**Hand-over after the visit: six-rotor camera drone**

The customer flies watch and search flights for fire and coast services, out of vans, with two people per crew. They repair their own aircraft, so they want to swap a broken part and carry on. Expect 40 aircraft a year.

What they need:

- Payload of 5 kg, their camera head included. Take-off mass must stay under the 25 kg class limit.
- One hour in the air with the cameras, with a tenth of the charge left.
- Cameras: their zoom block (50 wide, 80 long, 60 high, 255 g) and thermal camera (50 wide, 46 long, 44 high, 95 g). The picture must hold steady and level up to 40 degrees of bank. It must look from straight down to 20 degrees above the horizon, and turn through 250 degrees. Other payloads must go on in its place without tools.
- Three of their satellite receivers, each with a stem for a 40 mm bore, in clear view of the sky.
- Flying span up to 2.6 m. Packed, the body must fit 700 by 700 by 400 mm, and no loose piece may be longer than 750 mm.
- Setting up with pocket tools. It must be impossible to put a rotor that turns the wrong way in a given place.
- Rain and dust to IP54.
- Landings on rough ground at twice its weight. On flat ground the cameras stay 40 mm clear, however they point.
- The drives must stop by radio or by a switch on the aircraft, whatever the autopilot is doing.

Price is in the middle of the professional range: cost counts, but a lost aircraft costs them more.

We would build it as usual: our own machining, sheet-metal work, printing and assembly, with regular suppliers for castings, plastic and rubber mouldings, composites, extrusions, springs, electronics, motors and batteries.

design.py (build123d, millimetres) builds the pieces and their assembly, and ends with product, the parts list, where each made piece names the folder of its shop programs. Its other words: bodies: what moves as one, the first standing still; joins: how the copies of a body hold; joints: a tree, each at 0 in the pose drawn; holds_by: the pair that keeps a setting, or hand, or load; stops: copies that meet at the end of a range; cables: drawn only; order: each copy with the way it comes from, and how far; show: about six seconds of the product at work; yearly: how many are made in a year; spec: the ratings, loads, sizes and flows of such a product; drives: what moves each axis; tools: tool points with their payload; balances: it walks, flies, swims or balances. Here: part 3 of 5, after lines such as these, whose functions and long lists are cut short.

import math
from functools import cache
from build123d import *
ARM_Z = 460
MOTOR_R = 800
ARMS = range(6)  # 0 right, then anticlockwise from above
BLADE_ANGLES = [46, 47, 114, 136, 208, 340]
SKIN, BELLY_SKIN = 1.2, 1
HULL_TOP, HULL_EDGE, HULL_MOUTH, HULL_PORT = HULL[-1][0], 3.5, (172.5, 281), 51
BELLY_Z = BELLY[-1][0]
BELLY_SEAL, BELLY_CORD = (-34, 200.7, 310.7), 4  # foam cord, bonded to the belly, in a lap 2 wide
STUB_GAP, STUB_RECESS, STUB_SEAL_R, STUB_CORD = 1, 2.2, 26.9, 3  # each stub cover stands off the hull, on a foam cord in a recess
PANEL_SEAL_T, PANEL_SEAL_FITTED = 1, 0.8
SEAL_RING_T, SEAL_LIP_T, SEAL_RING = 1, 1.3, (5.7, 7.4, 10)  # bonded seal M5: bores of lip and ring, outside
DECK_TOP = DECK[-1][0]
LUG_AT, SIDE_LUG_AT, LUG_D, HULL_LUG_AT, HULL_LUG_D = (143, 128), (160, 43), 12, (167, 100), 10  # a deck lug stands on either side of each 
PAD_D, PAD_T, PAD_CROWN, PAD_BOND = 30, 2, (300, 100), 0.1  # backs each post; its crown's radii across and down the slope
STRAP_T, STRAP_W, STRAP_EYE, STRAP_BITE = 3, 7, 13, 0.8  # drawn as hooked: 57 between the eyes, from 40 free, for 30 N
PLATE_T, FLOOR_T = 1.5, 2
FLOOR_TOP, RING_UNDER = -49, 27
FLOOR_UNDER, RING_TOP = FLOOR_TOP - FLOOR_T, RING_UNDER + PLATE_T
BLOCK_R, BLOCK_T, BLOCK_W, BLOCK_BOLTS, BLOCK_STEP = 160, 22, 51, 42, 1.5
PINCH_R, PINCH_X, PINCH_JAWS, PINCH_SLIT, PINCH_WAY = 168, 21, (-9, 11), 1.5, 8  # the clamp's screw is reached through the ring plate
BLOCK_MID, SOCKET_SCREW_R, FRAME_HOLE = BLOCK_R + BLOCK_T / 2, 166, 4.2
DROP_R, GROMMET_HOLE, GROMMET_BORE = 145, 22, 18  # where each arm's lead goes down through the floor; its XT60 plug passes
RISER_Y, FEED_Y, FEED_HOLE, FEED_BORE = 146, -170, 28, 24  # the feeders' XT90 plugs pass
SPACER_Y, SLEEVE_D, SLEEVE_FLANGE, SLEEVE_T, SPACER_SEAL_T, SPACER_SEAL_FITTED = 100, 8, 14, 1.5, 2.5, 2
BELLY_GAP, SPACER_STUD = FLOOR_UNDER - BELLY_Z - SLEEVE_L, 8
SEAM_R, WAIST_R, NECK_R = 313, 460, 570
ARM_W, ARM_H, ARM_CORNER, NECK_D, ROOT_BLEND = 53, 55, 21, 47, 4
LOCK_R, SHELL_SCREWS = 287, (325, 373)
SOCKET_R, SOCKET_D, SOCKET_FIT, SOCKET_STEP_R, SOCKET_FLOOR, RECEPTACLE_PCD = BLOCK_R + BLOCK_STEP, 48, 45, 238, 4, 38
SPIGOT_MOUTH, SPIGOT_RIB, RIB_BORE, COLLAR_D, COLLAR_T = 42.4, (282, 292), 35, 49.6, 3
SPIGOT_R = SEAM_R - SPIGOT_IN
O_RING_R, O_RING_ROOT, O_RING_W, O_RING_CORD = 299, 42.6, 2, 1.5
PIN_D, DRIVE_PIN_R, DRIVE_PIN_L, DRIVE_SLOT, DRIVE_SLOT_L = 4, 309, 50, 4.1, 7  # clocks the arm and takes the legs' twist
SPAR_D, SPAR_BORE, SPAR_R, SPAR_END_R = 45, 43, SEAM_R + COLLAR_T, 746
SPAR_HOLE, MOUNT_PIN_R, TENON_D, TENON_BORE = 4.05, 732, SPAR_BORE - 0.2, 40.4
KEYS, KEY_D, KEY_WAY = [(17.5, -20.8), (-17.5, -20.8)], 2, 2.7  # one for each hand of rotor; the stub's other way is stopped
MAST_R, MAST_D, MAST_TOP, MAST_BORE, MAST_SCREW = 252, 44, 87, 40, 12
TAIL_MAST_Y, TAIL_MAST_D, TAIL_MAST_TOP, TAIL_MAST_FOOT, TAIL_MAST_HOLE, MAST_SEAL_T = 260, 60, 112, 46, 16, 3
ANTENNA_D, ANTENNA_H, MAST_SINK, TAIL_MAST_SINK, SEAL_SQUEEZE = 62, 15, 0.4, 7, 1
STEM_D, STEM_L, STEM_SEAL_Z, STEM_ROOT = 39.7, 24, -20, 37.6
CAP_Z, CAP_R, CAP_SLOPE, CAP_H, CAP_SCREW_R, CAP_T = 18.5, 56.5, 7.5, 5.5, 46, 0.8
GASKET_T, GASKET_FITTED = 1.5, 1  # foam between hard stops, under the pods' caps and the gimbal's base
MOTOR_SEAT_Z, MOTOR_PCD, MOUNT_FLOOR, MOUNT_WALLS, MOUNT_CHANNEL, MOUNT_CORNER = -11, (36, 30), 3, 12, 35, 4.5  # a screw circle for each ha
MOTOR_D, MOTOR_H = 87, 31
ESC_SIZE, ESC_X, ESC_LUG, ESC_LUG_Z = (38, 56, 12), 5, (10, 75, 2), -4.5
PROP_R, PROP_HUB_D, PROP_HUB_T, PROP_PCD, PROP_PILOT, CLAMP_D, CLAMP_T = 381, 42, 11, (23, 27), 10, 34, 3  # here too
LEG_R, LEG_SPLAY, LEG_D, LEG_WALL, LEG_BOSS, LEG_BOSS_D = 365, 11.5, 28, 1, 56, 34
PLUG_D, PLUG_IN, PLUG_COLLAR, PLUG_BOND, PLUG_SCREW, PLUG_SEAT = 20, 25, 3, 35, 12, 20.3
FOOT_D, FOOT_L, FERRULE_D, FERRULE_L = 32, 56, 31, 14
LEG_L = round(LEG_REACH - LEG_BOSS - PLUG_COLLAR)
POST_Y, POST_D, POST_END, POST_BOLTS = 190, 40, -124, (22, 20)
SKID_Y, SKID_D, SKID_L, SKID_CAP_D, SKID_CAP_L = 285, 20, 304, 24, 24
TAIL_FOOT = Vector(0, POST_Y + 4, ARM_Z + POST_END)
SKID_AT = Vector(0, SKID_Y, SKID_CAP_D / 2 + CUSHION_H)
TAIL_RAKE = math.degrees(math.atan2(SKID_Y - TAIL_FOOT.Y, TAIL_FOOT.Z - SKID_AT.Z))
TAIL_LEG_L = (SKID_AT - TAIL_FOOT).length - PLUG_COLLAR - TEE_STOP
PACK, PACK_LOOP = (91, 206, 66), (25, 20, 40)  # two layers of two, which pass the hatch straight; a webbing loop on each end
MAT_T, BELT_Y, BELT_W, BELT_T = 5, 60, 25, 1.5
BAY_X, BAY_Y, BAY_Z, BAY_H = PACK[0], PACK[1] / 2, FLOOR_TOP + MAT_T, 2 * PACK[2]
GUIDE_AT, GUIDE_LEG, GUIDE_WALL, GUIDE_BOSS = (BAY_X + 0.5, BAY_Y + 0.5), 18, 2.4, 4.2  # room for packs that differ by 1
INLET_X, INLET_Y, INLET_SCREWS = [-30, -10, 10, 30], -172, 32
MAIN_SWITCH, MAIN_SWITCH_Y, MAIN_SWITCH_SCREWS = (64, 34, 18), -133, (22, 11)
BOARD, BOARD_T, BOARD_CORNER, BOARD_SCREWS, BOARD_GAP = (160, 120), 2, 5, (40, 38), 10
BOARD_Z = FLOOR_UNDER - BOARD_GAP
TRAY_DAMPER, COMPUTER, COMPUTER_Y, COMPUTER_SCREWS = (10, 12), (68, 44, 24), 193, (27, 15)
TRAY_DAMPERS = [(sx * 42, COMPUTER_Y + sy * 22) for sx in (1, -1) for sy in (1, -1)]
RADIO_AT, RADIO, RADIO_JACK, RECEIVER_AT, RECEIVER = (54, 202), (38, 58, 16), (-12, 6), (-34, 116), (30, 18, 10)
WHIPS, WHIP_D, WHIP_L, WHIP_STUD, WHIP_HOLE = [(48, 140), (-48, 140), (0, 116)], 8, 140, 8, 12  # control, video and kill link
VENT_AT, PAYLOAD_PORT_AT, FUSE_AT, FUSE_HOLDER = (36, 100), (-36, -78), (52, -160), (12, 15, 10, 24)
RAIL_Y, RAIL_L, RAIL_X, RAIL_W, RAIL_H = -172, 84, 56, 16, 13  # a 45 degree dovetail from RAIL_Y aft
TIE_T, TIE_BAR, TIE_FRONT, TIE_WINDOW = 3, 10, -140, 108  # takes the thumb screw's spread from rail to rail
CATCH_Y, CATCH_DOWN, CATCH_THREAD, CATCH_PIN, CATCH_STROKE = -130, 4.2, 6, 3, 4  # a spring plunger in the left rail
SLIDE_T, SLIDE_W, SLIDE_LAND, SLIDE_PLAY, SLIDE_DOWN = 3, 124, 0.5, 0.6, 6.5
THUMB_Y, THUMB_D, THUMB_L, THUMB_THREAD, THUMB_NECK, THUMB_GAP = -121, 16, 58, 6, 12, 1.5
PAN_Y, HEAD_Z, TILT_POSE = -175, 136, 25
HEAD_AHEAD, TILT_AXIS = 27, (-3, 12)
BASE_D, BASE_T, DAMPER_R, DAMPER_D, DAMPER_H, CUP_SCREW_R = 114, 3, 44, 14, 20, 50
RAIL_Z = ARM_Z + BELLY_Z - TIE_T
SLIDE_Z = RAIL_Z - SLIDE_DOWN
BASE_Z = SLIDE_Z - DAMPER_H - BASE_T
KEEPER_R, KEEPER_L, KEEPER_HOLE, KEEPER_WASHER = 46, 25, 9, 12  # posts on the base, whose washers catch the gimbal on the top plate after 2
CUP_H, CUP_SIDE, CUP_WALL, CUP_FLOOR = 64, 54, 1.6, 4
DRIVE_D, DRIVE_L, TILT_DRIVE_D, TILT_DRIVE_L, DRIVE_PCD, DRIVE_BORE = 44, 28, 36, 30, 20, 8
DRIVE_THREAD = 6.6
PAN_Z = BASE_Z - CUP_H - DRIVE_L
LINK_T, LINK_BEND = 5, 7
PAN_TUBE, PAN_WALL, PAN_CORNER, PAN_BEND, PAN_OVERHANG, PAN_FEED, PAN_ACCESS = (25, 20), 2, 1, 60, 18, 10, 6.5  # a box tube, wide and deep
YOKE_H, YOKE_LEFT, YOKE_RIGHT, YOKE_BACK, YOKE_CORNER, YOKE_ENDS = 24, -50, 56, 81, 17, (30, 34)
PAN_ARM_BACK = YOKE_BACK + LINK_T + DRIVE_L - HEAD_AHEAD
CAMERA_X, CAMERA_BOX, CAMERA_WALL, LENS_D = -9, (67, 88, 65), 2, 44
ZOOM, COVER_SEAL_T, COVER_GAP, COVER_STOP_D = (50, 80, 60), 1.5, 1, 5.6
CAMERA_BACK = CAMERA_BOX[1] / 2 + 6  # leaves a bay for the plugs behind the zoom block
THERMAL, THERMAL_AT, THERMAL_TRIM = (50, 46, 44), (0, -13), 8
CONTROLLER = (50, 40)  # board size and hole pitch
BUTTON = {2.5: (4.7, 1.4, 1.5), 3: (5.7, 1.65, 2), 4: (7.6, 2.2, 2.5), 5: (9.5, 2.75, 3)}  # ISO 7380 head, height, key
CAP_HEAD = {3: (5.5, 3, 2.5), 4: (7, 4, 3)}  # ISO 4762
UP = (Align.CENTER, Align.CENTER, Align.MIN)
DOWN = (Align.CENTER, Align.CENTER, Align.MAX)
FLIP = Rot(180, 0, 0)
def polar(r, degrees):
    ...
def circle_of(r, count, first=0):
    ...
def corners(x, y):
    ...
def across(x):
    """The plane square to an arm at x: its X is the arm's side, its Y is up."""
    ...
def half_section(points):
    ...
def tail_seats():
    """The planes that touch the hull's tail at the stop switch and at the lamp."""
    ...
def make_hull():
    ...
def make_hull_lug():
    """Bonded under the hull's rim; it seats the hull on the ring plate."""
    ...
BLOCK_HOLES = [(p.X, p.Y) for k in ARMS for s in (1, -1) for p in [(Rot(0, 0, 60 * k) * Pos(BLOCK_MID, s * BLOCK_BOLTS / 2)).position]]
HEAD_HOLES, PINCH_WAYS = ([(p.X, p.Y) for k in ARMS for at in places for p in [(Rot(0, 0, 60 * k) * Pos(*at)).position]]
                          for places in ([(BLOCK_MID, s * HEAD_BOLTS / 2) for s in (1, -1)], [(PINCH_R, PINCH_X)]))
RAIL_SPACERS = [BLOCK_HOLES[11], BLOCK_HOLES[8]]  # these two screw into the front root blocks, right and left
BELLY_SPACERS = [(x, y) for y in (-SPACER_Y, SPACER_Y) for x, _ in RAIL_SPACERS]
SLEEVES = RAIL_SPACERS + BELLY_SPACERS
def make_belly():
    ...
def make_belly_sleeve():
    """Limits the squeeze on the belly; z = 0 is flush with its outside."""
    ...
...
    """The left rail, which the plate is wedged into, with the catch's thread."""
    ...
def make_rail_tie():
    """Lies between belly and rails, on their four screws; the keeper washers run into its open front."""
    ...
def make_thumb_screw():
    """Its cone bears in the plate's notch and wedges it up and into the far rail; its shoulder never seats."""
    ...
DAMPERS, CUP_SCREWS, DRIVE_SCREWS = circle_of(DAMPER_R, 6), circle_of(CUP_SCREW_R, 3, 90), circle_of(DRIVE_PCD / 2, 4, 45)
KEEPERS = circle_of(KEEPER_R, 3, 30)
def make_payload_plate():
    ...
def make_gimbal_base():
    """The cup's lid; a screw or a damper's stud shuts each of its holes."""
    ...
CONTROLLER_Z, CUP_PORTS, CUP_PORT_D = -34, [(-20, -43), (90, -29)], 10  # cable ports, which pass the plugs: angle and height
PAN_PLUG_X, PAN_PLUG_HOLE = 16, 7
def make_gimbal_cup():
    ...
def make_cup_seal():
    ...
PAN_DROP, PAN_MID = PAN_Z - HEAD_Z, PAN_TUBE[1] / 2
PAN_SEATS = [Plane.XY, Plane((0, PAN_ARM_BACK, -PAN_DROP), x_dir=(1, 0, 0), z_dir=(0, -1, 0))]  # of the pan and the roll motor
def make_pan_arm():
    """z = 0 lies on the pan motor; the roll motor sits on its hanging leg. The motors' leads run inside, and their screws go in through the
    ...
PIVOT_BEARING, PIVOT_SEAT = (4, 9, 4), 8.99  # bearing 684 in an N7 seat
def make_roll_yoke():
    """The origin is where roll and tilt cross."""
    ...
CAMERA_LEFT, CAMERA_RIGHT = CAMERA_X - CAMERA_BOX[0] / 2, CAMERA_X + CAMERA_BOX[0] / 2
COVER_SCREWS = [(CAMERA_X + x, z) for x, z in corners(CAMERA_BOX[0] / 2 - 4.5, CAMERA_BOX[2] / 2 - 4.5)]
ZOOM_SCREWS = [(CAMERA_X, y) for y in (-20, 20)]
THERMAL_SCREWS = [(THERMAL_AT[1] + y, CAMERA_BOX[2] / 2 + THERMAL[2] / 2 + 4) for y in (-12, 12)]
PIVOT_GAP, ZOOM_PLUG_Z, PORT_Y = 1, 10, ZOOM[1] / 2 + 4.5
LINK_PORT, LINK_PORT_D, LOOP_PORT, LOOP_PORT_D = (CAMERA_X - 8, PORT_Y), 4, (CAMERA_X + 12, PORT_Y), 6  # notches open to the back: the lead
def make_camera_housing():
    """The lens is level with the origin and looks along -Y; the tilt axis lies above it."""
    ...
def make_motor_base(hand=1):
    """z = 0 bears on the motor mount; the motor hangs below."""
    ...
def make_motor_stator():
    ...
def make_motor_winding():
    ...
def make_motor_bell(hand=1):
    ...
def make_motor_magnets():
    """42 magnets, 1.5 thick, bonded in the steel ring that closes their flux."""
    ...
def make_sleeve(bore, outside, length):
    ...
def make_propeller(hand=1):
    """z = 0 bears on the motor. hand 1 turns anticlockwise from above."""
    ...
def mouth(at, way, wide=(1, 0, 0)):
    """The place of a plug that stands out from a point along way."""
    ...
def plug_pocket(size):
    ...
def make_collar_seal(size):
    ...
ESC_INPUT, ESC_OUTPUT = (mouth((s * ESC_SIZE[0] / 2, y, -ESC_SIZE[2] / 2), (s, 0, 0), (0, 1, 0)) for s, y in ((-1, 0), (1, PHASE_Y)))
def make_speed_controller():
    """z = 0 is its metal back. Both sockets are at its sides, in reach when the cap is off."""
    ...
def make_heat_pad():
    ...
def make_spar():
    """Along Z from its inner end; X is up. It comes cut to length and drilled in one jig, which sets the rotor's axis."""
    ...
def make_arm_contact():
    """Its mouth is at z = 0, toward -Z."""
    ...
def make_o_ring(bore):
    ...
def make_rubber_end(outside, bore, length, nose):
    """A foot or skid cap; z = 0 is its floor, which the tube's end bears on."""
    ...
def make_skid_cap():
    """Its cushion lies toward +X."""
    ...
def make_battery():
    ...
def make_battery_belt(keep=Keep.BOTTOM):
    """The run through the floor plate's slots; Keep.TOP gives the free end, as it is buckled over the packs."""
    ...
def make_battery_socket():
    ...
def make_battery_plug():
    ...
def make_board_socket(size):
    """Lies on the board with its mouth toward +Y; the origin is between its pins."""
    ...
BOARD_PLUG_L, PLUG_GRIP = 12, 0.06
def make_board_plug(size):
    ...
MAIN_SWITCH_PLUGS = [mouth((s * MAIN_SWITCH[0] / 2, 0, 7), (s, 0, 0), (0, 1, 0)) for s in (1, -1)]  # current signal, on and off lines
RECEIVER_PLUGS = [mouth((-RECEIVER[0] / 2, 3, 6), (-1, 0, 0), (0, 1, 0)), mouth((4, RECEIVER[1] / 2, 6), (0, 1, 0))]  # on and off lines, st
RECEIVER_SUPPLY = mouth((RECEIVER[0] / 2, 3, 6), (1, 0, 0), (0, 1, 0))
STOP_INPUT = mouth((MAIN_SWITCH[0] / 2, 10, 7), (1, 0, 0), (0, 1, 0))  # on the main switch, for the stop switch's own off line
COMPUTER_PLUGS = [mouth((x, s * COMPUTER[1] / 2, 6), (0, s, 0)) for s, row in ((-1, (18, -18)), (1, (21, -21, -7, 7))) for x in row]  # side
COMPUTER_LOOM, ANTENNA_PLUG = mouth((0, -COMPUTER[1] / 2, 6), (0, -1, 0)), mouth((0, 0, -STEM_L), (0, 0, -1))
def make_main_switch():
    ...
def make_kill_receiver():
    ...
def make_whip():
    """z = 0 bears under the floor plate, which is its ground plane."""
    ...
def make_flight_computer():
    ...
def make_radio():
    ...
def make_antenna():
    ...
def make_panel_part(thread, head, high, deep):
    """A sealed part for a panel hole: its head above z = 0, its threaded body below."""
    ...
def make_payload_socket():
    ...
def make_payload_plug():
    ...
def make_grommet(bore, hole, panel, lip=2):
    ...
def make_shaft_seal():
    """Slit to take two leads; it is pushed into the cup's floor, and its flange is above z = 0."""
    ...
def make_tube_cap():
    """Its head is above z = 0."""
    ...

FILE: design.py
def make_tube_bush():
    """Lines a lead's hole in the pan arm, flush at z = 0 under the motor."""
    bore, seat, end = DRIVE_BORE / 2 - 0.5, (PAN_FEED + PLUG_GRIP) / 2, -PAN_WALL - 1
    with BuildPart() as bush:
        revolve(half_section([(bore, 0), (seat, 0), (seat, end + 0.5), (seat - 0.5, end), (bore + 0.5, end), (bore, end + 0.5)]), Axis.Z)
    return bush.part


CATCH_HEX, CATCH_COLLAR, CATCH_KNOB = (8, 6), (4.2, 1.5), (12, 8)


def make_catch_body():
    """An index plunger without a rest position; z = 0 bears on the rail, and its spring stays undrawn."""
    with BuildPart() as body:
        add(make_hexagon(CATCH_HEX[0], CATCH_PIN + 0.1, CATCH_HEX[1]))
        Cylinder(CATCH_THREAD / 2, CATCH_IN, align=DOWN)
        with Locations(Pos(0, 0, -CATCH_IN) * FLIP):
            CounterBoreHole((CATCH_PIN + 0.1) / 2, (CATCH_COLLAR[0] + 0.1) / 2, CATCH_COLLAR[1] + CATCH_STROKE)
    return body.part


def make_catch_pin():
    r, tip, collar, knob = CATCH_PIN / 2, -CATCH_IN - CATCH_STROKE, CATCH_COLLAR[1] - CATCH_IN, CATCH_HEX[1]
    with BuildPart() as pin:
        revolve(half_section([(0, tip), (r - 0.3, tip), (r, tip + 0.3), (r, -CATCH_IN), (CATCH_COLLAR[0] / 2, -CATCH_IN), (CATCH_COLLAR[0] / 2, collar), (r, collar), (r, knob),
                              (3.5, knob), (3.5, knob + 3), (CATCH_KNOB[0] / 2, knob + 5), (CATCH_KNOB[0] / 2, knob + CATCH_KNOB[1]), (0, knob + CATCH_KNOB[1])]), Axis.Z)
    return pin.part


def make_blanking_plug():
    """Shuts a key's way in the camera housing; its head is above z = 0."""
    with BuildPart() as plug:
        revolve(half_section([(0, 0.8), (2.4, 0.8), (3, 0), (1.85, 0), (1.85, -CAMERA_WALL), (2.2, -CAMERA_WALL), (1.2, -4), (0, -4)]), Axis.Z)
    return plug.part


def make_bush():
    """Lines a cable's hole in a gimbal link; its flange is above z = 0."""
    seat = (DRIVE_BORE - 0.1) / 2
    with BuildPart() as bush:
        revolve(half_section([(3.2, 0.1 - LINK_T), (seat, 0.1 - LINK_T), (seat, 0), (5.2, 0), (5.2, 0.8), (3.7, 0.8), (3.2, 0.3)]), Axis.Z)
    return bush.part


def make_belly_seal():
    """A cord that lies in the lap of hull and belly."""
    z, a, b = BELLY_SEAL
    with BuildPart() as seal:
        with BuildSketch(Plane.XZ):
            with Locations((a, z)):
                Circle(BELLY_CORD / 2)
        sweep(path=Edge.make_ellipse(a, b, Plane.XY.offset(z)))
    return seal.part


def make_stub_seal(k):
    """A cord that lies round the hull's port, in the recess of arm k's stub cover."""
    hull = hull_at_stub(k, STUB_RECESS - STUB_CORD / 2)
    points = [max(hull.find_intersection_points(Axis((0, *at), (1, 0, 0))), key=lambda hit: hit[0].X)[0] for at in circle_of(STUB_SEAL_R, 16)]
    path = Edge.make_spline(points, periodic=True)
    with BuildPart() as seal:
        for half in (path.trim(0, 0.5), path.trim(0.5, 1)):
            with BuildSketch(Plane(half @ 0, z_dir=half % 0)):
                Circle(STUB_CORD / 2)
            sweep(path=half)
    return seal.part


DAMPER_SOCKET = 5


def make_damper(d, h):
    """Cored silicone ball between two ferrules: an M3 stud below, an M3 socket above."""
    end = d / 2 - 2
    with BuildPart() as damper:
        with BuildSketch(Plane.XZ):
            with BuildLine():
                Polyline((end, 2), (end + 0.5, 2), (end + 0.5, 0), (1.5, 0), (1.5, -6), (0, -6), (0, h - DAMPER_SOCKET), (1.5, h - DAMPER_SOCKET), (1.5, h), (end + 0.5, h), (end + 0.5, h - 2), (end, h - 2))
                ThreePointArc((end, 2), (d / 2, h / 2), (end, h - 2))
            make_face()
        revolve(axis=Axis.Z)
        with Locations((0, 0, (h - DAMPER_SOCKET + 2) / 2)):
            Cylinder(min(end, (h - DAMPER_SOCKET - 3) / 2) - 0.5, d + 2, rotation=(90, 0, 0), mode=Mode.SUBTRACT)
    return damper.part


# ================================================================ bought: gimbal
def make_drive_half(diameter, length, rotor):
    """Half of a hollow-shaft gimbal motor that lies from z = 0 (stator face) to length (rotor face)."""
    r, b, mid = diameter / 2, DRIVE_BORE / 2, length * 0.45
    with BuildPart() as half:
        if rotor:
            revolve(half_section([(b, 7.5), (6, 7.5), (6, length - 7), (r - 2.5, length - 7), (r - 2.5, mid + 0.5), (r, mid + 0.5), (r, length - 1.5), (r - 1.5, length), (b, length)]), Axis.Z)
        else:
            revolve(half_section([(b, 0), (r - 1, 0), (r, 1), (r, mid), (r - 3, mid), (r - 3, length - 7.5), (6.03, length - 7.5), (6.03, 7.45), (b, 7.45)]), Axis.Z)
        with Locations(*[(*at, length * rotor) for at in DRIVE_SCREWS]):
            Hole(1.5, DRIVE_THREAD)
    return half.part


ROLL_BOX = [(-14, 16), (-40, 4), (-40, -8), (-14, -8)]  # the roll motor's encoder and terminal box, on its left
PAN_SOCKET, ROLL_SOCKET, TILT_SOCKET = mouth((PAN_PLUG_X, 0, 0), (0, 0, -1)), mouth((-32, -8, 6.5), (0, -1, 0)), mouth((TILT_DRIVE_D / 2, 0, 6), (1, 0, 0), (0, 1, 0))


def make_stator(diameter, length, socket, box=None):
    with BuildPart() as stator:
        if box:
            with BuildSketch(Plane.XY.offset(1.5)) as outline:
                Polygon(*box, align=None)
                fillet(outline.vertices().group_by(Axis.X)[0], 4)
            extrude(amount=10)
        add(make_drive_half(diameter, length, 0))
        add(socket * plug_pocket(MICRO), mode=Mode.SUBTRACT)
    return stator.part


SOCKETS_Z, SOCKETS_R, SOCKETS_PITCH = 5, 22, 10
CONTROLLER_PLUGS = [Rot(0, 0, turn) * Pos(x, SOCKETS_R, SOCKETS_Z) for turn, x in ((0, 0), (90, -5), (-90, 0), (180, SOCKETS_PITCH / 2), (180, -SOCKETS_PITCH / 2))]  # supply, camera, pan, roll, tilt


def make_gimbal_controller():
    with BuildPart() as board:
        with BuildSketch():
            RectangleRounded(CONTROLLER[0], CONTROLLER[0], 3)
            with Locations(*corners(CONTROLLER[1] / 2, CONTROLLER[1] / 2)):
                Circle(1.6, mode=Mode.SUBTRACT)
        extrude(amount=1.6)
        with Locations((0, 0, 1.6)):
            Box(12, 12, 1.5, align=UP)
            with PolarLocations(SOCKETS_R - 3.5, 4):
                Box(7, 2 * SOCKETS_PITCH, 7, align=UP)
        with Locations(*CONTROLLER_PLUGS):
            add(plug_pocket(SIGNAL), mode=Mode.SUBTRACT)
    return board.part


ZOOM_SEAT = Pos(CAMERA_X, 0, CAMERA_WALL - CAMERA_BOX[2] / 2)
ZOOM_PLUGS = [Pos(x, ZOOM[1] / 2, ZOOM_PLUG_Z) for x, _ in (LOOP_PORT, LINK_PORT)]
THERMAL_SEAT, THERMAL_PLUG = Pos(*THERMAL_AT, CAMERA_BOX[2] / 2), Pos(LINK_PORT[0], THERMAL_AT[1] + THERMAL[1] / 2, 46)


def make_zoom_camera():
    with BuildPart() as camera:
        Box(*ZOOM, align=UP)
        chamfer(camera.edges().filter_by(Axis.Y), 2)
        with Locations(Plane((0, -ZOOM[1] / 2, CAMERA_BOX[2] / 2 - CAMERA_WALL), z_dir=(0, -1, 0))):
            Cylinder(LENS_D / 2 - 2.5, 4, align=UP)
            with Locations((0, 0, 4)):
                Cone(9, LENS_D / 2 - 5, 3, align=DOWN, mode=Mode.SUBTRACT)
        with Locations(*[(0, y) for _, y in ZOOM_SCREWS]):
            Hole(1.5, 6)
        with Locations(*[ZOOM_SEAT.inverse() * at for at in ZOOM_PLUGS]):
            add(plug_pocket(ZOOM_PLUG), mode=Mode.SUBTRACT)
    return camera.part


def make_window():
    with BuildPart() as window:
        Cylinder(LENS_D / 2, 2, align=UP)
    return window.part


def make_thermal_camera():
    with BuildPart() as camera:
        Box(*THERMAL, align=UP)
        chamfer(camera.edges().filter_by(Axis.Y), 6)
        with Locations(Plane((0, -THERMAL[1] / 2, THERMAL[2] / 2), z_dir=(0, -1, 0))):
            add(half_turn([(0, 0), (17, 0), (17, 4), (14.5, 4), (14.5, 12), (11, 12), (7, 9), (0, 10.5)]))
        with Locations(*[across(-THERMAL[0] / 2) * Pos(y - THERMAL_AT[1], z - CAMERA_BOX[2] / 2) for y, z in THERMAL_SCREWS]):
            Hole(1.5, 6)
        add(THERMAL_SEAT.inverse() * THERMAL_PLUG * plug_pocket(MICRO), mode=Mode.SUBTRACT)
    return camera.part


# ================================================================ bought: fasteners
def make_screw(standard, d, length):
    tip, r = 0.12 * d, d / 2
    shank = [(0, -length), (r - tip, -length), (r, tip - length)]
    with BuildPart() as screw:
        if standard == "ISO7380":
            head, high, key = BUTTON[d]
            with BuildSketch(Plane.XZ):
                with BuildLine():
                    Polyline((head * 0.28, high), (0, high), *shank, (r, 0), (head / 2, 0), (head / 2, 0.15 * high))
                    RadiusArc((head * 0.28, high), (head / 2, 0.15 * high), head * 0.5)
                make_face()
            revolve(axis=Axis.Z)
        else:
            head, high, key = CAP_HEAD[d]
            revolve(half_section([*shank, (r, 0), (head / 2, 0), (head / 2, 0.9 * high), (head / 2 - 0.1 * high, high), (0, high)]), Axis.Z)
        with BuildSketch(Plane.XY.offset(high)):
            RegularPolygon(key / 2, 6, major_radius=False)
        extrude(amount=-0.4 * d, mode=Mode.SUBTRACT)
    return screw.part


def make_set_screw(d, length):
    with BuildPart() as screw:  # ISO 4026; z = 0 is its socket end
        Cylinder(d / 2, length, align=DOWN)
        chamfer(screw.edges().sort_by(Axis.Z)[0], 0.12 * d)
        with BuildSketch():
            RegularPolygon(d / 4, 6, major_radius=False)
        extrude(amount=-d, mode=Mode.SUBTRACT)
    return screw.part


def make_hexagon(flats, bore, length):
    with BuildPart() as nut:
        with BuildSketch():
            RegularPolygon(flats / 2, 6, major_radius=False)
            Circle(bore / 2, mode=Mode.SUBTRACT)
        extrude(amount=length)
    return nut.part


def make_stud_spacer():
    """Its stud stands out below z = 0."""
    with BuildPart() as spacer:
        add(make_hexagon(7, 4, BELLY_GAP))
        Cylinder(2, 20, align=UP)
        Cylinder(2, SPACER_STUD, align=DOWN)
    return spacer.part


def make_lock_nut():
    with BuildPart() as nut:
        add(make_hexagon(5.5, 3, 2.4))
        revolve(half_section([(1.5, 2.4), (2.6, 2.4), (2.2, 4), (1.5, 4)]), Axis.Z)
    return nut.part


def make_insert(d, length):
    with BuildPart() as insert:
        Cylinder((d + 1) / 2, length, align=DOWN)
        Hole(d / 2, length)
    return insert.part


def make_spring_pin():
    with BuildPart() as pin:  # ISO 8752, as it sits in its hole
        add(make_sleeve(PIN_D - 1.6, PIN_D + 0.06, SPAR_D))
        chamfer(pin.edges().filter_by(GeomType.CIRCLE).group_by(SortBy.RADIUS)[-1], 0.5)
        Box(PIN_D, 0.3, SPAR_D, align=(Align.MIN, Align.CENTER, Align.MIN), mode=Mode.SUBTRACT)
    return pin.part


SHOULDER_L, SHOULDER_THREAD = PIVOT_BEARING[2] + 2 * PIVOT_GAP, 4


def make_shoulder_screw():
    r = PIVOT_BEARING[0] / 2
    with BuildPart() as screw:
        revolve(half_section([(0, 3), (2.7, 3), (3, 2.7), (3, 0), (r, 0), (r, -SHOULDER_L), (1.5, -SHOULDER_L), (1.5, -SHOULDER_L - SHOULDER_THREAD), (0, -SHOULDER_L - SHOULDER_THREAD)]), Axis.Z)
        with BuildSketch(Plane.XY.offset(3)):
            RegularPolygon(1, 6, major_radius=False)
        extrude(amount=-2, mode=Mode.SUBTRACT)
    return screw.part


def make_dowel(d, length):
    with BuildPart() as dowel:
        Cylinder(d / 2, length, align=UP)
        chamfer(dowel.edges().filter_by(GeomType.CIRCLE), d / 10)
    return dowel.part


# ================================================================ places
BODY = Pos(0, 0, ARM_Z)
ANTICLOCKWISE, CLOCKWISE = (0, 2, 4), (1, 3, 5)
MOTORS = [arm_at(k, MOTOR_R) * MOTOR_SEAT for k in ARMS]
ROTORS = [MOTORS[k] * Rot(0, 0, BLADE_ANGLES[k] - 60 * k) for k in ARMS]
CAPS = [arm_at(k, MOTOR_R) * CAP_SEAT for k in ARMS]

ESCS = [at * Pos(ESC_X, 0, ESC_Z) for at in CAPS]
CLAMP_Z = -MOTOR_H - PROP_HUB_T - CLAMP_T
LEG_ENDS = [leg_top(1) * Pos(0, 0, -LEG_BOSS), leg_top(-1) * Pos(0, 0, -LEG_BOSS), Pos(TAIL_FOOT) * Rot(TAIL_RAKE, 0, 0)]
FEET = [end * Pos(0, 0, -PLUG_COLLAR - LEG_L) for end in LEG_ENDS[:2]]
ANTENNAS = [BODY * Pos(MAST_R, 0, MAST_TOP), BODY * Pos(-MAST_R, 0, MAST_TOP), BODY * Pos(0, TAIL_MAST_Y, TAIL_MAST_TOP + MAST_SEAL_T - SEAL_SQUEEZE)]
UNDER_BOARD = BODY * Pos(0, 0, BOARD_Z) * Rot(0, 180, 0)
TRAY_Z = RING_TOP + TRAY_DAMPER[1]
AT_COMPUTER, AT_MAIN_SWITCH, AT_RECEIVER = BODY * Pos(0, COMPUTER_Y, TRAY_Z + PLATE_T), BODY * Pos(0, MAIN_SWITCH_Y, FLOOR_TOP), BODY * Pos(*RECEIVER_AT, FLOOR_TOP)
SIGNAL_PLUGS = [frame * at for frame, row in ((AT_MAIN_SWITCH, MAIN_SWITCH_PLUGS), (AT_RECEIVER, RECEIVER_PLUGS), (AT_COMPUTER, COMPUTER_PLUGS), *[(at, [ANTENNA_PLUG]) for at in ANTENNAS],
                                             (AT_RECEIVER, [RECEIVER_SUPPLY]), (AT_MAIN_SWITCH, [STOP_INPUT])) for at in row]
AT_SWITCH, AT_LAMP = (BODY * seat.location for seat in tail_seats())
SWITCH_SAG, LAMP_SAG = 0.29, 0.13  # of the hull's curve, under the corners of their nuts
GUIDES = [BODY * Pos(*at, FLOOR_TOP) * Rot(0, 0, turn) for at, turn in zip(corners(*GUIDE_AT), (0, -90, 90, 180))]
PANEL_Z = BELLY_Z - PANEL_SEAL_FITTED
THUMB = Pos(SLIDE_W / 2, THUMB_Y, RAIL_Z - RAIL_H - THUMB_GAP)
CATCH = Pos(-RAIL_X, RAIL_Y, RAIL_Z) * Plane(CATCH_AT, x_dir=(0, 1, 0), z_dir=(-1, 0, 0)).location
CUP, KEEPER_TOP = Pos(0, PAN_Y, BASE_Z), BASE_T + KEEPER_L
HEAD = Pos(0, PAN_Y - HEAD_AHEAD, HEAD_Z)
TILTED = HEAD * Rot(-TILT_POSE, 0, 0)
CAMERA = TILTED * Pos(0, -TILT_AXIS[0], -TILT_AXIS[1])
PAN_DRIVE = CUP * Pos(0, 0, -CUP_H) * FLIP
ROLL_DRIVE = HEAD * Plane.XZ.offset(-HEAD_AHEAD - PAN_ARM_BACK).location
TILT_DRIVE = across(YOKE_RIGHT).location * FLIP
AT_PAN_ARM = Pos(0, PAN_Y, PAN_Z)
MICRO_PLUGS = [PAN_DRIVE * PAN_SOCKET, ROLL_DRIVE * ROLL_SOCKET, HEAD * TILT_DRIVE * TILT_SOCKET, CAMERA * THERMAL_PLUG]
GIMBAL_PLUGS = [CUP * Pos(0, 0, CONTROLLER_Z) * at for at in CONTROLLER_PLUGS]
PIVOT = across(YOKE_LEFT - PIVOT_BEARING[2]).location
COVER = CAMERA * Plane((CAMERA_X, CAMERA_BACK + COVER_GAP, 0), x_dir=(1, 0, 0), z_dir=(0, 1, 0)).location
COVER_HOLES = [(x - CAMERA_X, z) for x, z in COVER_SCREWS]
CONTROLLER_SCREWS = corners(CONTROLLER[1] / 2, CONTROLLER[1] / 2)


def down_at(frame, places, z):
    """Places for screws, inserts and the like whose shank points down from z."""
    return [frame * Pos(*at, z) for at in places]


def up_at(frame, places, z):
    return [frame * Pos(*at, z) * FLIP for at in places]


def facing(origin, way):
    return Plane(origin, z_dir=way).location


def cross_pin(k, r, length):
    """The place of a pin that lies level through arm k."""
    return arm_at(k, r) * facing((0, -length / 2, 0), (0, 1, 0))


if __name__ == "__main__":
    button = cache(lambda d, length: make_screw("ISO7380", d, length))
    insert = cache(make_insert)
    lug, post, strap, block, stop, battery, belt = make_deck_lug(), make_latch_post(), make_latch_strap(), make_root_block(), make_battery_stop(), make_battery(), make_battery_belt()
    socket, spigot, shell, pod, cap, motor_mount = make_arm_socket(), make_arm_spigot(), make_arm_shell(), make_pod(), make_pod_cap(), make_motor_mount()
    stub, mirrored_stub, mast_stub, plug_seal, clamp = make_stub_cover(), make_mirrored_stub_cover(), make_mast_stub(), make_plug_seal(), make_propeller_clamp()
    motor_base, stator, winding, bell, magnets, esc = make_motor_base(), make_motor_stator(), make_motor_winding(), make_motor_bell(), make_motor_magnets(), make_speed_controller()
    outer_ring, inner_ring, anticlockwise, clockwise = make_sleeve(15, 21, 5), make_sleeve(12, 14.9, 5), make_propeller(1), make_propeller(-1)
    clockwise_mount, clockwise_base, clockwise_bell, plug_holder = make_clockwise_motor_mount(), make_motor_base(-1), make_motor_bell(-1), make_plug_holder()
    receptacle, arm_plug, arm_contact, o_ring, stem_ring = make_arm_receptacle(), make_arm_plug(), make_arm_contact(), make_o_ring(42.5), make_o_ring(37.5)
    key_pin, key_blank, washer, hull_lug, blanking_plug = make_dowel(KEY_D, 12), make_dowel(2.5, 6), make_sleeve(4.3, 12, 1), make_hull_lug(), make_blanking_plug()
    seal_ring, seal_lip = make_sleeve(*SEAL_RING[1:], SEAL_RING_T), make_sleeve(*SEAL_RING[:2], SEAL_LIP_T)
    belly_sleeve, spacer_seal, stud_spacer = make_belly_sleeve(), make_sleeve(SLEEVE_D, SLEEVE_FLANGE, SPACER_SEAL_T), make_stud_spacer()
    drive_pin, mount_pin, set_screw, phase_plug, signal_plug = make_dowel(PIN_D, DRIVE_PIN_L), make_spring_pin(), make_set_screw(4, 10), make_board_plug(MR60), make_board_plug(SIGNAL)
    stub_seals, cap_seal, heat_pad, supply_seal, phase_seal = [make_stub_seal(k) for k in range(3)], make_cap_seal(), make_heat_pad(), make_collar_seal(XT60), make_collar_seal(MR60)
    pinch_screw, micro_plug, zoom_plug = make_screw("ISO4762", 4, 20), make_board_plug(MICRO), make_board_plug(ZOOM_PLUG)
    belt_end, whip, whip_grommet, small_nut = make_battery_belt(Keep.TOP), make_whip(), make_grommet(WHIP_D - 0.5, WHIP_HOLE, BELLY_SKIN, 1), make_hexagon(10, 8, 2.5)
    keeper, keeper_washer, port_grommet = make_hexagon(5.5, 3, KEEPER_L), make_sleeve(3.2, KEEPER_WASHER, 1), make_grommet(3.5, CUP_PORT_D, CUP_WALL, 1)
    spar, leg, leg_plug, ferrule = make_spar(), make_sleeve(LEG_D - 2 * LEG_WALL, LEG_D, LEG_L), make_leg_plug(), make_ferrule()
    foot, skid_cap = make_rubber_end(FOOT_D, LEG_D - 0.8, FOOT_L, FOOT_D / 2), make_skid_cap()
    inlet, inlet_plug, outlet, outlet_plug, feeder, feeder_plug = make_battery_socket(), make_battery_plug(), make_board_socket(XT60), make_board_plug(XT60), make_board_socket(XT90), make_board_plug(XT90)
    grommet, radio, antenna, lock_nut = make_grommet(GROMMET_BORE, GROMMET_HOLE, FLOOR_T), make_radio(), make_antenna(), make_lock_nut()
    belly_spacer, board_spacer, panel_nut = make_hexagon(7, 4, BELLY_GAP), make_hexagon(5.5, 3, BOARD_GAP), make_hexagon(15, 12, 3)
    panel_seal = make_sleeve(12, 16, PANEL_SEAL_T)
    tray_damper, gimbal_damper, propeller_screw = make_damper(*TRAY_DAMPER), make_damper(DAMPER_D, DAMPER_H), make_screw("ISO4762", 3, 20)
    posts = [BODY * seat.location for on_dome in (False, True) for seat in latch_seats(on_dome)]
    pads = [BODY * Plane(seat.origin, x_dir=seat.z_dir.cross(Vector(0, 0, 1)), z_dir=seat.z_dir).offset(-SKIN - PAD_BOND).location for on_dome in (False, True) for seat in latch_seats(on_dome)]
    lugs = [BODY * Pos(*at, RING_TOP) * Rot(0, 0, math.degrees(math.atan2(seat.z_dir.Y, seat.z_dir.X))) for at, seat in zip(DECK_LUGS, lug_seats())]
    arm_screws = [arm_at(k, r) * Pos(0, 0, ARM_H / 2) for k in ARMS for r in SHELL_SCREWS]
    lock_screws = [arm_at(k, LOCK_R) * Pos(0, 0, ARM_H / 2) for k in ARMS]
    mast_screws = [at * facing((0, s * r, -MAST_SCREW), (0, s, 0)) for at, r in zip(ANTENNAS, (MAST_D / 2 - MAST_SINK, MAST_D / 2 - MAST_SINK, TAIL_MAST_D / 2 - TAIL_MAST_SINK)) for s in (1, -1)]
    leg_screws = [end * facing((spot, 0, PLUG_SCREW), (1, 0, 0)) for end, spot in zip(LEG_ENDS, (LEG_BOSS_D / 2 - 1, LEG_BOSS_D / 2 - 1, POST_D / 2 - 2))]
    drive_screws = [*down_at(ROLL_DRIVE, DRIVE_SCREWS, DRIVE_L + LINK_T), *up_at(HEAD * TILT_DRIVE, DRIVE_SCREWS, -LINK_T)]
    tube_bush, latch_pad = make_tube_bush(), make_latch_pad()
    assembly = Compound(children=[
        BODY * Pos(0, 0, FLOOR_UNDER) * make_floor_plate(),  # Floor plate-1
        BODY * Pos(0, 0, RING_UNDER) * make_ring_plate(),  # Ring plate-1
        *[arm_at(k) * across(BLOCK_R).location * block for k in ARMS],  # Root block
        *[at * button(4, 8) for at in up_at(BODY, [at for at in BLOCK_HOLES if at not in RAIL_SPACERS], FLOOR_UNDER) + down_at(BODY, HEAD_HOLES, RING_TOP)],  # Frame screw
        BODY * Pos(0, POST_Y) * make_tail_post(),  # Tail post-1
        *[at * insert(4, 6) for at in up_at(BODY, POST_SCREWS, FLOOR_TOP) + down_at(BODY, POST_SCREWS, RING_UNDER)],  # Post insert
        *[at * button(4, 8) for at in up_at(BODY, POST_SCREWS, FLOOR_UNDER) + down_at(BODY, POST_SCREWS, RING_TOP)],  # Post screw
        *[at * grommet for at in down_at(BODY, FLOOR_GROMMETS, FLOOR_UNDER)],  # Grommet
        BODY * Pos(0, RISER_Y, RING_UNDER) * make_grommet(GROMMET_BORE, GROMMET_HOLE, PLATE_T),  # Ring grommet-1
        BODY * Pos(0, FEED_Y, FLOOR_UNDER) * make_grommet(FEED_BORE, FEED_HOLE, FLOOR_T),  # Feeder grommet-1
        BODY * make_hull(),  # Hull-1
        *[at * hull_lug for at in down_at(BODY, corners(*HULL_LUG_AT), RING_TOP)],  # Hull lug
        *[at * insert(3, 4) for at in up_at(BODY, corners(*HULL_LUG_AT), RING_TOP)],  # Hull insert
        *[at * button(3, 5) for at in up_at(BODY, corners(*HULL_LUG_AT), RING_UNDER)],  # Hull screw
        BODY * make_belly(),  # Belly-1
        *[at * belly_spacer for at in up_at(BODY, BELLY_SPACERS, FLOOR_UNDER)],  # Belly spacer
        *[at * button(4, 8) for at in down_at(BODY, BELLY_SPACERS, FLOOR_TOP)],  # Belly screw
        *[at * stud_spacer for at in up_at(BODY, RAIL_SPACERS, FLOOR_UNDER)],  # Rail spacer
        *[at * washer for at in up_at(BODY, BELLY_SPACERS[2:], BELLY_Z)],  # Belly washer
        *[at * button(4, 12) for at in up_at(BODY, BELLY_SPACERS[2:], BELLY_Z - 1)],  # Sleeve screw
        BODY * Pos(0, POST_Y, BELLY_Z) * make_grommet(POST_D - 1, POST_D + 4, BELLY_SKIN),  # Post grommet-1
        *[at * belly_sleeve for at in down_at(BODY, SLEEVES, BELLY_Z)],  # Belly sleeve
        *[at * spacer_seal for at in down_at(BODY, SLEEVES, BELLY_Z + BELLY_SKIN - (SPACER_SEAL_T - SPACER_SEAL_FITTED) / 2)],  # Spacer seal
        BODY * make_belly_seal(),  # Belly seal-1
        *[at * panel_seal for at in [AT_SWITCH * Pos(0, 0, -0.25), *down_at(BODY, (VENT_AT, PAYLOAD_PORT_AT), PANEL_Z - 0.1)]],  # Panel seal
        AT_LAMP * Pos(0, 0, -0.15) * make_sleeve(8, 11, PANEL_SEAL_T),  # Lamp seal-1
        AT_SWITCH * Pos(0, 0, PANEL_SEAL_FITTED - SWITCH_SAG / 2) * make_panel_part(12, 16, 6, 14),  # Safety switch-1
        AT_LAMP * Pos(0, 0, PANEL_SEAL_FITTED - LAMP_SAG / 2) * make_panel_part(8, 11, 6, 12),  # Status lamp-1
        BODY * Pos(*VENT_AT, PANEL_Z) * FLIP * make_panel_part(12, 17, 5, 8),  # Vent-1
        BODY * Pos(*PAYLOAD_PORT_AT, PANEL_Z) * FLIP * make_payload_socket(),  # Payload socket-1
        BODY * Pos(*PAYLOAD_PORT_AT, PANEL_Z - 8) * FLIP * make_payload_plug(),  # Payload plug-1
        *[at * panel_nut for at in [AT_SWITCH * Pos(0, 0, -SKIN - SWITCH_SAG) * FLIP, *down_at(BODY, (VENT_AT, PAYLOAD_PORT_AT), BELLY_Z + BELLY_SKIN), *up_at(BODY, [FUSE_AT], RING_UNDER)]],  # Panel nut
        AT_LAMP * Pos(0, 0, -SKIN - LAMP_SAG) * FLIP * small_nut,  # Lamp nut-1
        BODY * Pos(0, 0, HULL_TOP) * make_deck_seal(),  # Deck seal-1
        BODY * make_deck(),  # Deck-1
        *[at * lug for at in lugs],  # Deck lug
        *[at * insert(4, 6) for at in up_at(BODY, DECK_LUGS, RING_TOP)],  # Lug insert
        *[at * button(4, 8) for at in up_at(BODY, DECK_LUGS, RING_UNDER)],  # Lug screw
        BODY * Pos(0, 0, DECK_TOP) * make_dome_seal(),  # Dome seal-1
        BODY * make_dome(),  # Dome-1
        *[at * post for at in posts],  # Latch post
        *[at * latch_pad for at in pads],  # Latch pad
        *[at * Pos(0, 0, -PAD_T) * FLIP * button(3, 8) for at in pads],  # Latch screw
        *[BODY * seat.location * Pos(0, 0, -STRAP_T / 2) * strap for seat, _ in strap_seats()],  # Latch strap
        BODY * Pos(0, TAIL_MAST_Y, TAIL_MAST_TOP) * make_tail_mast(),  # Tail mast-1
        BODY * Pos(0, TAIL_MAST_Y, TAIL_MAST_TOP) * make_mast_seal(),  # Mast seal-1
        *[at * antenna for at in ANTENNAS],  # Antenna
        *[at * Pos(0, 0, STEM_SEAL_Z) * stem_ring for at in ANTENNAS],  # Antenna seal
        *[at * button(4, 10) for at in mast_screws],  # Antenna screw
        BODY * Pos(0, 0, FLOOR_TOP) * make_battery_mat(),  # Battery mat-1
        *[at * stop for at in GUIDES],  # Battery stop
        *[at * insert(3, 5) for at in up_at(BODY, GUIDE_SCREWS, FLOOR_TOP)],  # Stop insert
        *[at * button(3, 6) for at in up_at(BODY, GUIDE_SCREWS, FLOOR_UNDER)],  # Stop screw
        *[BODY * Pos(s * PACK[0] / 2, 0, BAY_Z + layer * PACK[2]) * battery for layer in (0, 1) for s in (1, -1)],  # Battery
        *[BODY * Pos(0, y, FLOOR_UNDER) * belt for y in (BELT_Y, -BELT_Y)],  # Battery belt
        *[BODY * Pos(0, y, FLOOR_UNDER) * belt_end for y in (BELT_Y, -BELT_Y)],  # Belt end
        *[BODY * Pos(x, INLET_Y, RING_TOP) * inlet for x in INLET_X],  # Battery socket
        *[BODY * Pos(x, INLET_Y, RING_TOP + 5) * inlet_plug for x in INLET_X],  # Battery plug
        *[at * button(3, 10) for at in down_at(BODY, INLET_HOLES, RING_TOP + 3)],  # Inlet screw
        *[at * lock_nut for at in up_at(BODY, INLET_HOLES + TRAY_DAMPERS, RING_UNDER)],  # Lock nut
        AT_MAIN_SWITCH * make_main_switch(),  # Main switch-1
        BODY * Pos(*FUSE_AT, RING_TOP) * make_panel_part(*FUSE_HOLDER),  # Standby fuse-1
        AT_RECEIVER * make_kill_receiver(),  # Kill receiver-1
        BODY * Pos(RADIO_AT[0], RADIO_AT[1], FLOOR_TOP) * radio,  # Control radio-1
        BODY * Pos(-RADIO_AT[0], RADIO_AT[1], FLOOR_TOP) * radio,  # Video radio-1
        *[at * button(3, 6) for at in up_at(BODY, MODULE_SCREWS, FLOOR_UNDER)],  # Module screw
        BODY * Pos(*WHIPS[0], FLOOR_UNDER) * whip,  # Control whip-1
        BODY * Pos(*WHIPS[1], FLOOR_UNDER) * whip,  # Video whip-1
        BODY * Pos(*WHIPS[2], FLOOR_UNDER) * whip,  # Kill whip-1
        *[at * small_nut for at in down_at(BODY, WHIPS, FLOOR_TOP)],  # Whip nut
        *[at * whip_grommet for at in down_at(BODY, WHIPS, BELLY_Z)],  # Whip grommet
        UNDER_BOARD * make_power_board(),  # Power board-1
        *[at * board_spacer for at in down_at(BODY, corners(*BOARD_SCREWS), BOARD_Z)],  # Board spacer
        *[at * button(3, 6) for at in down_at(BODY, corners(*BOARD_SCREWS), FLOOR_TOP) + up_at(BODY, corners(*BOARD_SCREWS), BOARD_Z - BOARD_T)],  # Board screw
        *[UNDER_BOARD * at * outlet for at in OUTLETS],  # Outlet socket
        *[UNDER_BOARD * at * Pos(0, XT60["long"], XT60["high"] / 2) * outlet_plug for at in OUTLETS],  # Outlet plug
        *[UNDER_BOARD * at * Pos(0, XT60["long"], XT60["high"] / 2) * plug_holder for at in OUTLETS[::3]],  # Plug holder
        *[UNDER_BOARD * at * feeder for at in FEEDERS],  # Feeder socket
        *[UNDER_BOARD * at * Pos(0, XT90["long"], XT90["high"] / 2) * feeder_plug for at in FEEDERS],  # Feeder plug
        UNDER_BOARD * LOOM * make_board_socket(WAYS_16),  # Loom socket-1
        UNDER_BOARD * LOOM * Pos(0, WAYS_16["long"], WAYS_16["high"] / 2) * make_board_plug(WAYS_16),  # Loom plug-1
        UNDER_BOARD * PAYLOAD_HEADER * make_board_socket(WAYS_8),  # Payload header socket-1
        UNDER_BOARD * PAYLOAD_HEADER * Pos(0, WAYS_8["long"], WAYS_8["high"] / 2) * make_board_plug(WAYS_8),  # Payload header plug-1
        UNDER_BOARD * STANDBY_HEADER * make_board_socket(WAYS_6),  # Standby header socket-1
        UNDER_BOARD * STANDBY_HEADER * Pos(0, WAYS_6["long"], WAYS_6["high"] / 2) * make_board_plug(WAYS_6),  # Standby header plug-1
        UNDER_BOARD * RADIO_HEADER * make_board_socket(WAYS_4),  # Header socket-1
        UNDER_BOARD * RADIO_HEADER * Pos(0, WAYS_4["long"], WAYS_4["high"] / 2) * make_board_plug(WAYS_4),  # Header plug-1
        UNDER_BOARD * SENSOR_HEADER * make_board_socket(WAYS_3),  # Sensor header socket-1
        UNDER_BOARD * SENSOR_HEADER * Pos(0, WAYS_3["long"], WAYS_3["high"] / 2) * make_board_plug(WAYS_3),  # Sensor header plug-1
        UNDER_BOARD * RECEIVER_HEADER * make_board_socket(WAYS_2),  # Receiver header socket-1
        UNDER_BOARD * RECEIVER_HEADER * Pos(0, WAYS_2["long"], WAYS_2["high"] / 2) * make_board_plug(WAYS_2),  # Receiver header plug-1
        *[at * tray_damper for at in down_at(BODY, TRAY_DAMPERS, RING_TOP)],  # Tray damper
        BODY * Pos(0, 0, TRAY_Z) * make_avionics_tray(),  # Avionics tray-1
        AT_COMPUTER * make_flight_computer(),  # Flight computer-1
        AT_COMPUTER * COMPUTER_LOOM * make_board_plug(SIGNAL_16),  # Computer plug-1
        *[at * signal_plug for at in SIGNAL_PLUGS],  # Signal plug
        *[at * button(3, 6) for at in up_at(BODY, COMPUTER_HOLES, TRAY_Z) + down_at(BODY, TRAY_DAMPERS, TRAY_Z + PLATE_T)],  # Tray screw
        *[arm_at(k, SOCKET_R) * ALONG * socket for k in ARMS],  # Arm socket
        *[at * button(3, 16) for at in down_at(BODY, circle_of(SOCKET_SCREW_R, 6), RING_TOP)],  # Socket screw
        *[at * pinch_screw for at in down_at(BODY, PINCH_WAYS, PINCH_JAWS[1])],  # Pinch screw
        *[arm_at(k, SOCKET_STEP_R) * ALONG * receptacle for k in ARMS],  # Arm receptacle
        *[at * button(3, 6) for k in ARMS for at in down_at(arm_at(k, SOCKET_STEP_R) * ALONG, RECEPTACLE_SCREWS, RECEPTACLE_T)],  # Receptacle screw
        *[arm_at(k, CONTACT_FACE_R - CONTACT_GAP) * Rot(0, 0, 90) * outlet_plug for k in ARMS],  # Stub contact
        *[arm_at(k, SEAM_R) * mast_stub for k in (0, 3)],  # Mast stub
        *[arm_at(k, SEAM_R) * stub for k in (1, 4)],  # Stub cover
        *[arm_at(k, SEAM_R) * mirrored_stub for k in (2, 5)],  # Mirrored stub cover
        *[arm_at(k, SEAM_R) * stub_seals[0] for k in (0, 3)],  # Mast stub seal
        *[arm_at(k, SEAM_R) * stub_seals[1] for k in (1, 4)],  # Stub seal
        *[arm_at(k, SEAM_R) * stub_seals[2] for k in (2, 5)],  # Mirrored stub seal
        *[arm_at(k, SPIGOT_R) * ALONG * spigot for k in ARMS],  # Arm spigot
        *[arm_at(k, O_RING_R) * ALONG * o_ring for k in ARMS],  # Spigot seal
        *[arm_at(k, CONTACT_FACE_R) * ALONG * arm_plug for k in ARMS],  # Arm plug
        *[arm_at(k, CONTACT_FACE_R) * ALONG * arm_contact for k in ARMS],  # Arm contact
        *[arm_at(k, SPIGOT_RIB[0] - PLUG_SEAL_FITTED) * ALONG * plug_seal for k in ARMS],  # Plug seal
        *[arm_at(k, LOCK_R) * facing((0, s * SET_SCREW_TOP, 0), (0, s, 0)) * set_screw for k in ARMS for s in (1, -1)],  # Plug screw
        *[cross_pin(k, DRIVE_PIN_R, DRIVE_PIN_L) * drive_pin for k in ARMS],  # Drive pin
        *[arm_at(k, SPAR_R) * ALONG * spar for k in ARMS],  # Spar
        *[arm_at(k, SEAM_R) * shell for k in range(4)],  # Arm shell
        arm_at(4, SEAM_R) * make_left_leg_shell(),  # Left leg shell-1
        arm_at(5, SEAM_R) * make_right_leg_shell(),  # Right leg shell-1
        *[arm_at(k, SEAM_R) * across(-4).location * Pos(*KEYS[k % 2]) * key_pin for k in ARMS],  # Key pin
        *[arm_at(k, SEAM_R) * across(-6.4).location * Pos(*KEYS[1 - k % 2]) * key_blank for k in ARMS],  # Key blank
        *[at * washer for at in arm_screws],  # Arm washer
        *[at * Pos(0, 0, 1) * button(4, 12) for at in arm_screws],  # Shell screw
        *[at * seal_ring for at in lock_screws],  # Lock seal ring
        *[at * Pos(0, 0, (SEAL_RING_T - SEAL_LIP_T) / 2) * seal_lip for at in lock_screws],  # Lock seal lip
        *[at * Pos(0, 0, SEAL_RING_T) * button(5, 12) for at in lock_screws],  # Lock screw
        *[arm_at(k, MOTOR_R) * pod for k in ARMS],  # Pod

        *[at * insert(3, 5) for frame in CAPS for at in down_at(frame, CAP_SCREWS, CAP_UNDER)],  # Cap insert
        *[at * insert(3, 5) for frame in ESCS for at in down_at(frame, ESC_SCREWS, ESC_LUG_Z)],  # Controller insert
        *[arm_at(k, SPAR_END_R) * ALONG * motor_mount for k in ANTICLOCKWISE],  # Motor mount
        *[arm_at(k, SPAR_END_R) * ALONG * clockwise_mount for k in CLOCKWISE],  # Clockwise motor mount
        *[cross_pin(k, MOUNT_PIN_R, SPAR_D) * mount_pin for k in ARMS],  # Mount pin
        *[MOTORS[k] * motor_base for k in ANTICLOCKWISE],  # Motor base
        *[MOTORS[k] * clockwise_base for k in CLOCKWISE],  # Clockwise motor base
        *[at * stator for at in MOTORS],  # Motor stator
        *[at * winding for at in MOTORS],  # Motor winding
        *[at * Pos(0, 0, z) * outer_ring for at in MOTORS for z in (-8, -22)],  # Motor bearing outer
        *[at * Pos(0, 0, z) * inner_ring for at in ROTORS for z in (-8, -22)],  # Motor bearing inner
        *[ROTORS[k] * bell for k in ANTICLOCKWISE],  # Motor bell
        *[ROTORS[k] * clockwise_bell for k in CLOCKWISE],  # Clockwise motor bell
        *[at * magnets for at in ROTORS],  # Motor magnets
        *[at * button(4, 8) for k in ARMS for at in down_at(MOTORS[k], MOTOR_SCREWS[k % 2], MOUNT_FLOOR)],  # Motor screw
        *[at * esc for at in ESCS],  # Speed controller
        *[at * button(3, 6) for frame in ESCS for at in down_at(frame, ESC_SCREWS, ESC_LUG_Z + ESC_LUG[2])],  # Controller screw
        *[at * ESC_INPUT * outlet_plug for at in ESCS],  # Controller plug
        *[at * ESC_INPUT * supply_seal for at in ESCS],  # Controller plug seal
        *[at * ESC_OUTPUT * phase_plug for at in ESCS],  # Phase plug
        *[at * ESC_OUTPUT * phase_seal for at in ESCS],  # Phase plug seal
        *[at * heat_pad for at in ESCS],  # Heat pad
        *[at * Pos(0, 0, CAP_UNDER - GASKET_FITTED - 0.1) * cap_seal for at in CAPS],  # Cap seal
        *[at * Pos(0, 0, CAP_UNDER) * FLIP * cap for at in CAPS],  # Pod cap
        *[at * button(3, 6) for frame in CAPS for at in down_at(frame, CAP_SCREWS, CAP_H)],  # Cap screw
        *[ROTORS[k] * Pos(0, 0, -MOTOR_H) * anticlockwise for k in ANTICLOCKWISE],  # Anticlockwise propeller
        *[ROTORS[k] * Pos(0, 0, -MOTOR_H) * clockwise for k in CLOCKWISE],  # Clockwise propeller
        *[at * Pos(0, 0, CLAMP_Z) * clamp for at in ROTORS],  # Propeller clamp
        *[at * propeller_screw for k in ARMS for at in up_at(ROTORS[k], PROP_SCREWS[k % 2], CLAMP_Z)],  # Propeller screw
        *[at * leg_plug for at in LEG_ENDS],  # Leg plug
        *[at * button(4, 16) for at in leg_screws],  # Leg screw
        *[at * leg for at in FEET],  # Front leg
        *[at * Pos(0, 0, FOOT_L - FOOT_D / 2) * ferrule for at in FEET],  # Ferrule
        *[at * foot for at in FEET],  # Foot
        LEG_ENDS[2] * Pos(0, 0, -PLUG_COLLAR - TAIL_LEG_L) * make_sleeve(LEG_D - 2 * LEG_WALL, LEG_D, TAIL_LEG_L),  # Tail leg-1
        Pos(SKID_AT) * Rot(TAIL_RAKE, 0, 0) * make_skid_tee(),  # Skid tee-1
        Pos(SKID_AT) * across(3 - SKID_L / 2).location * make_sleeve(SKID_D - 2, SKID_D, SKID_L - 6),  # Skid-1
        *[Pos(SKID_AT) * Plane((s * (SKID_L / 2 - 3), 0, 0), x_dir=(0, 0, -1), z_dir=(-s, 0, 0)).location * skid_cap for s in (1, -1)],  # Skid cap
        Pos(0, 0, RAIL_Z) * make_rail_tie(),  # Rail tie-1
        Pos(RAIL_X, RAIL_Y, RAIL_Z) * make_payload_rail(),  # Payload rail-1
        Pos(-RAIL_X, RAIL_Y, RAIL_Z) * make_fixed_rail(),  # Fixed rail-1
        *[at * button(4, 30) for at in up_at(BODY, SLEEVES[:4], BELLY_Z - TIE_T - RAIL_H)],  # Rail screw
        CATCH * make_catch_body(),  # Catch body-1
        CATCH * make_catch_pin(),  # Catch pin-1
        THUMB * make_thumb_screw(),  # Thumb screw-1
        Pos(0, PAN_Y, SLIDE_Z) * make_payload_plate(),  # Payload plate-1
        *[at * gimbal_damper for at in down_at(CUP, DAMPERS, BASE_T)],  # Gimbal damper
        *[at * button(3, 6) for at in down_at(CUP, DAMPERS, BASE_T + DAMPER_H + SLIDE_T)],  # Damper screw
        *[at * keeper for at in down_at(CUP, KEEPERS, BASE_T)],  # Keeper post
        *[at * keeper_washer for at in down_at(CUP, KEEPERS, KEEPER_TOP)],  # Keeper washer
        *[at * button(3, 8) for at in down_at(CUP, KEEPERS, KEEPER_TOP + 1) + up_at(CUP, KEEPERS, 0)],  # Keeper screw
        CUP * make_gimbal_base(),  # Gimbal base-1
        CUP * make_gimbal_cup(),  # Gimbal cup-1
        CUP * Pos(0, 0, -GASKET_FITTED) * make_cup_seal(),  # Cup seal-1
        CUP * Pos(0, 0, CUP_FLOOR - CUP_H) * make_shaft_seal(),  # Shaft seal-1
        *[at * insert(3, 5) for at in down_at(CUP, CUP_SCREWS, 0) + down_at(CUP, CONTROLLER_SCREWS, CONTROLLER_Z)],  # Cup insert
        *[at * button(3, 8) for at in down_at(CUP, CUP_SCREWS, BASE_T)],  # Cup screw
        *[at * button(3, 10) for at in down_at(CUP, DRIVE_SCREWS, CUP_FLOOR - CUP_H)],  # Pan screw
        *[CUP * facing((*polar(BASE_D / 2 - CUP_WALL, angle), z), (*polar(1, angle), 0)) * port_grommet for angle, z in CUP_PORTS],  # Cup grommet
        CUP * Pos(0, 0, CONTROLLER_Z) * make_gimbal_controller(),  # Gimbal controller-1
        *[at * button(3, 6) for at in down_at(CUP, CONTROLLER_SCREWS, CONTROLLER_Z + 1.6)],  # Gimbal board screw
        *[at * signal_plug for at in GIMBAL_PLUGS],  # Gimbal plug
        *[at * micro_plug for at in MICRO_PLUGS],  # Micro plug
        PAN_DRIVE * make_stator(DRIVE_D, DRIVE_L, PAN_SOCKET),  # Pan stator-1
        PAN_DRIVE * make_drive_half(DRIVE_D, DRIVE_L, 1),  # Pan rotor-1
        AT_PAN_ARM * make_pan_arm(),  # Pan arm-1
        *[at * button(3, 8) for seat in PAN_SEATS for at in up_at(AT_PAN_ARM * seat.location, DRIVE_SCREWS, -PAN_WALL)],  # Tube screw
        *[AT_PAN_ARM * seat.location * tube_bush for seat in PAN_SEATS],  # Tube bush
        AT_PAN_ARM * Plane.XZ.offset(PAN_OVERHANG).location * Pos(0, -PAN_MID) * make_tube_cap(),  # Tube cap-1
        ROLL_DRIVE * make_stator(DRIVE_D, DRIVE_L, ROLL_SOCKET, ROLL_BOX),  # Roll stator-1
        ROLL_DRIVE * make_drive_half(DRIVE_D, DRIVE_L, 1),  # Roll rotor-1
        HEAD * make_roll_yoke(),  # Roll yoke-1
        HEAD * TILT_DRIVE * make_stator(TILT_DRIVE_D, TILT_DRIVE_L, TILT_SOCKET),  # Tilt stator-1
        TILTED * TILT_DRIVE * make_drive_half(TILT_DRIVE_D, TILT_DRIVE_L, 1),  # Tilt rotor-1
        *[at * button(3, 10) for at in drive_screws],  # Drive screw
        *[at * button(3, 8) for at in down_at(TILTED * TILT_DRIVE, DRIVE_SCREWS, YOKE_RIGHT - CAMERA_RIGHT + CAMERA_WALL)],  # Tilt screw
        ROLL_DRIVE * Pos(0, 0, DRIVE_L + LINK_T) * make_bush(),  # Cable bush-1
        HEAD * PIVOT * make_sleeve(5.7, *PIVOT_BEARING[1:]),  # Pivot bearing outer-1
        HEAD * PIVOT * make_sleeve(PIVOT_BEARING[0], 5.6, PIVOT_BEARING[2]),  # Pivot bearing inner-1
        TILTED * PIVOT * Pos(0, 0, -PIVOT_GAP) * FLIP * make_shoulder_screw(),  # Pivot screw-1
        TILTED * across(YOKE_LEFT + PIVOT_GAP).location * FLIP * insert(3, 5),  # Pivot insert-1
        CAMERA * make_camera_housing(),  # Camera housing-1
        CAMERA * ZOOM_SEAT * make_zoom_camera(),  # Zoom camera-1
        *[CAMERA * at * zoom_plug for at in ZOOM_PLUGS],  # Zoom plug
        *[at * button(3, 6) for at in up_at(CAMERA, ZOOM_SCREWS, -CAMERA_BOX[2] / 2)],  # Zoom screw
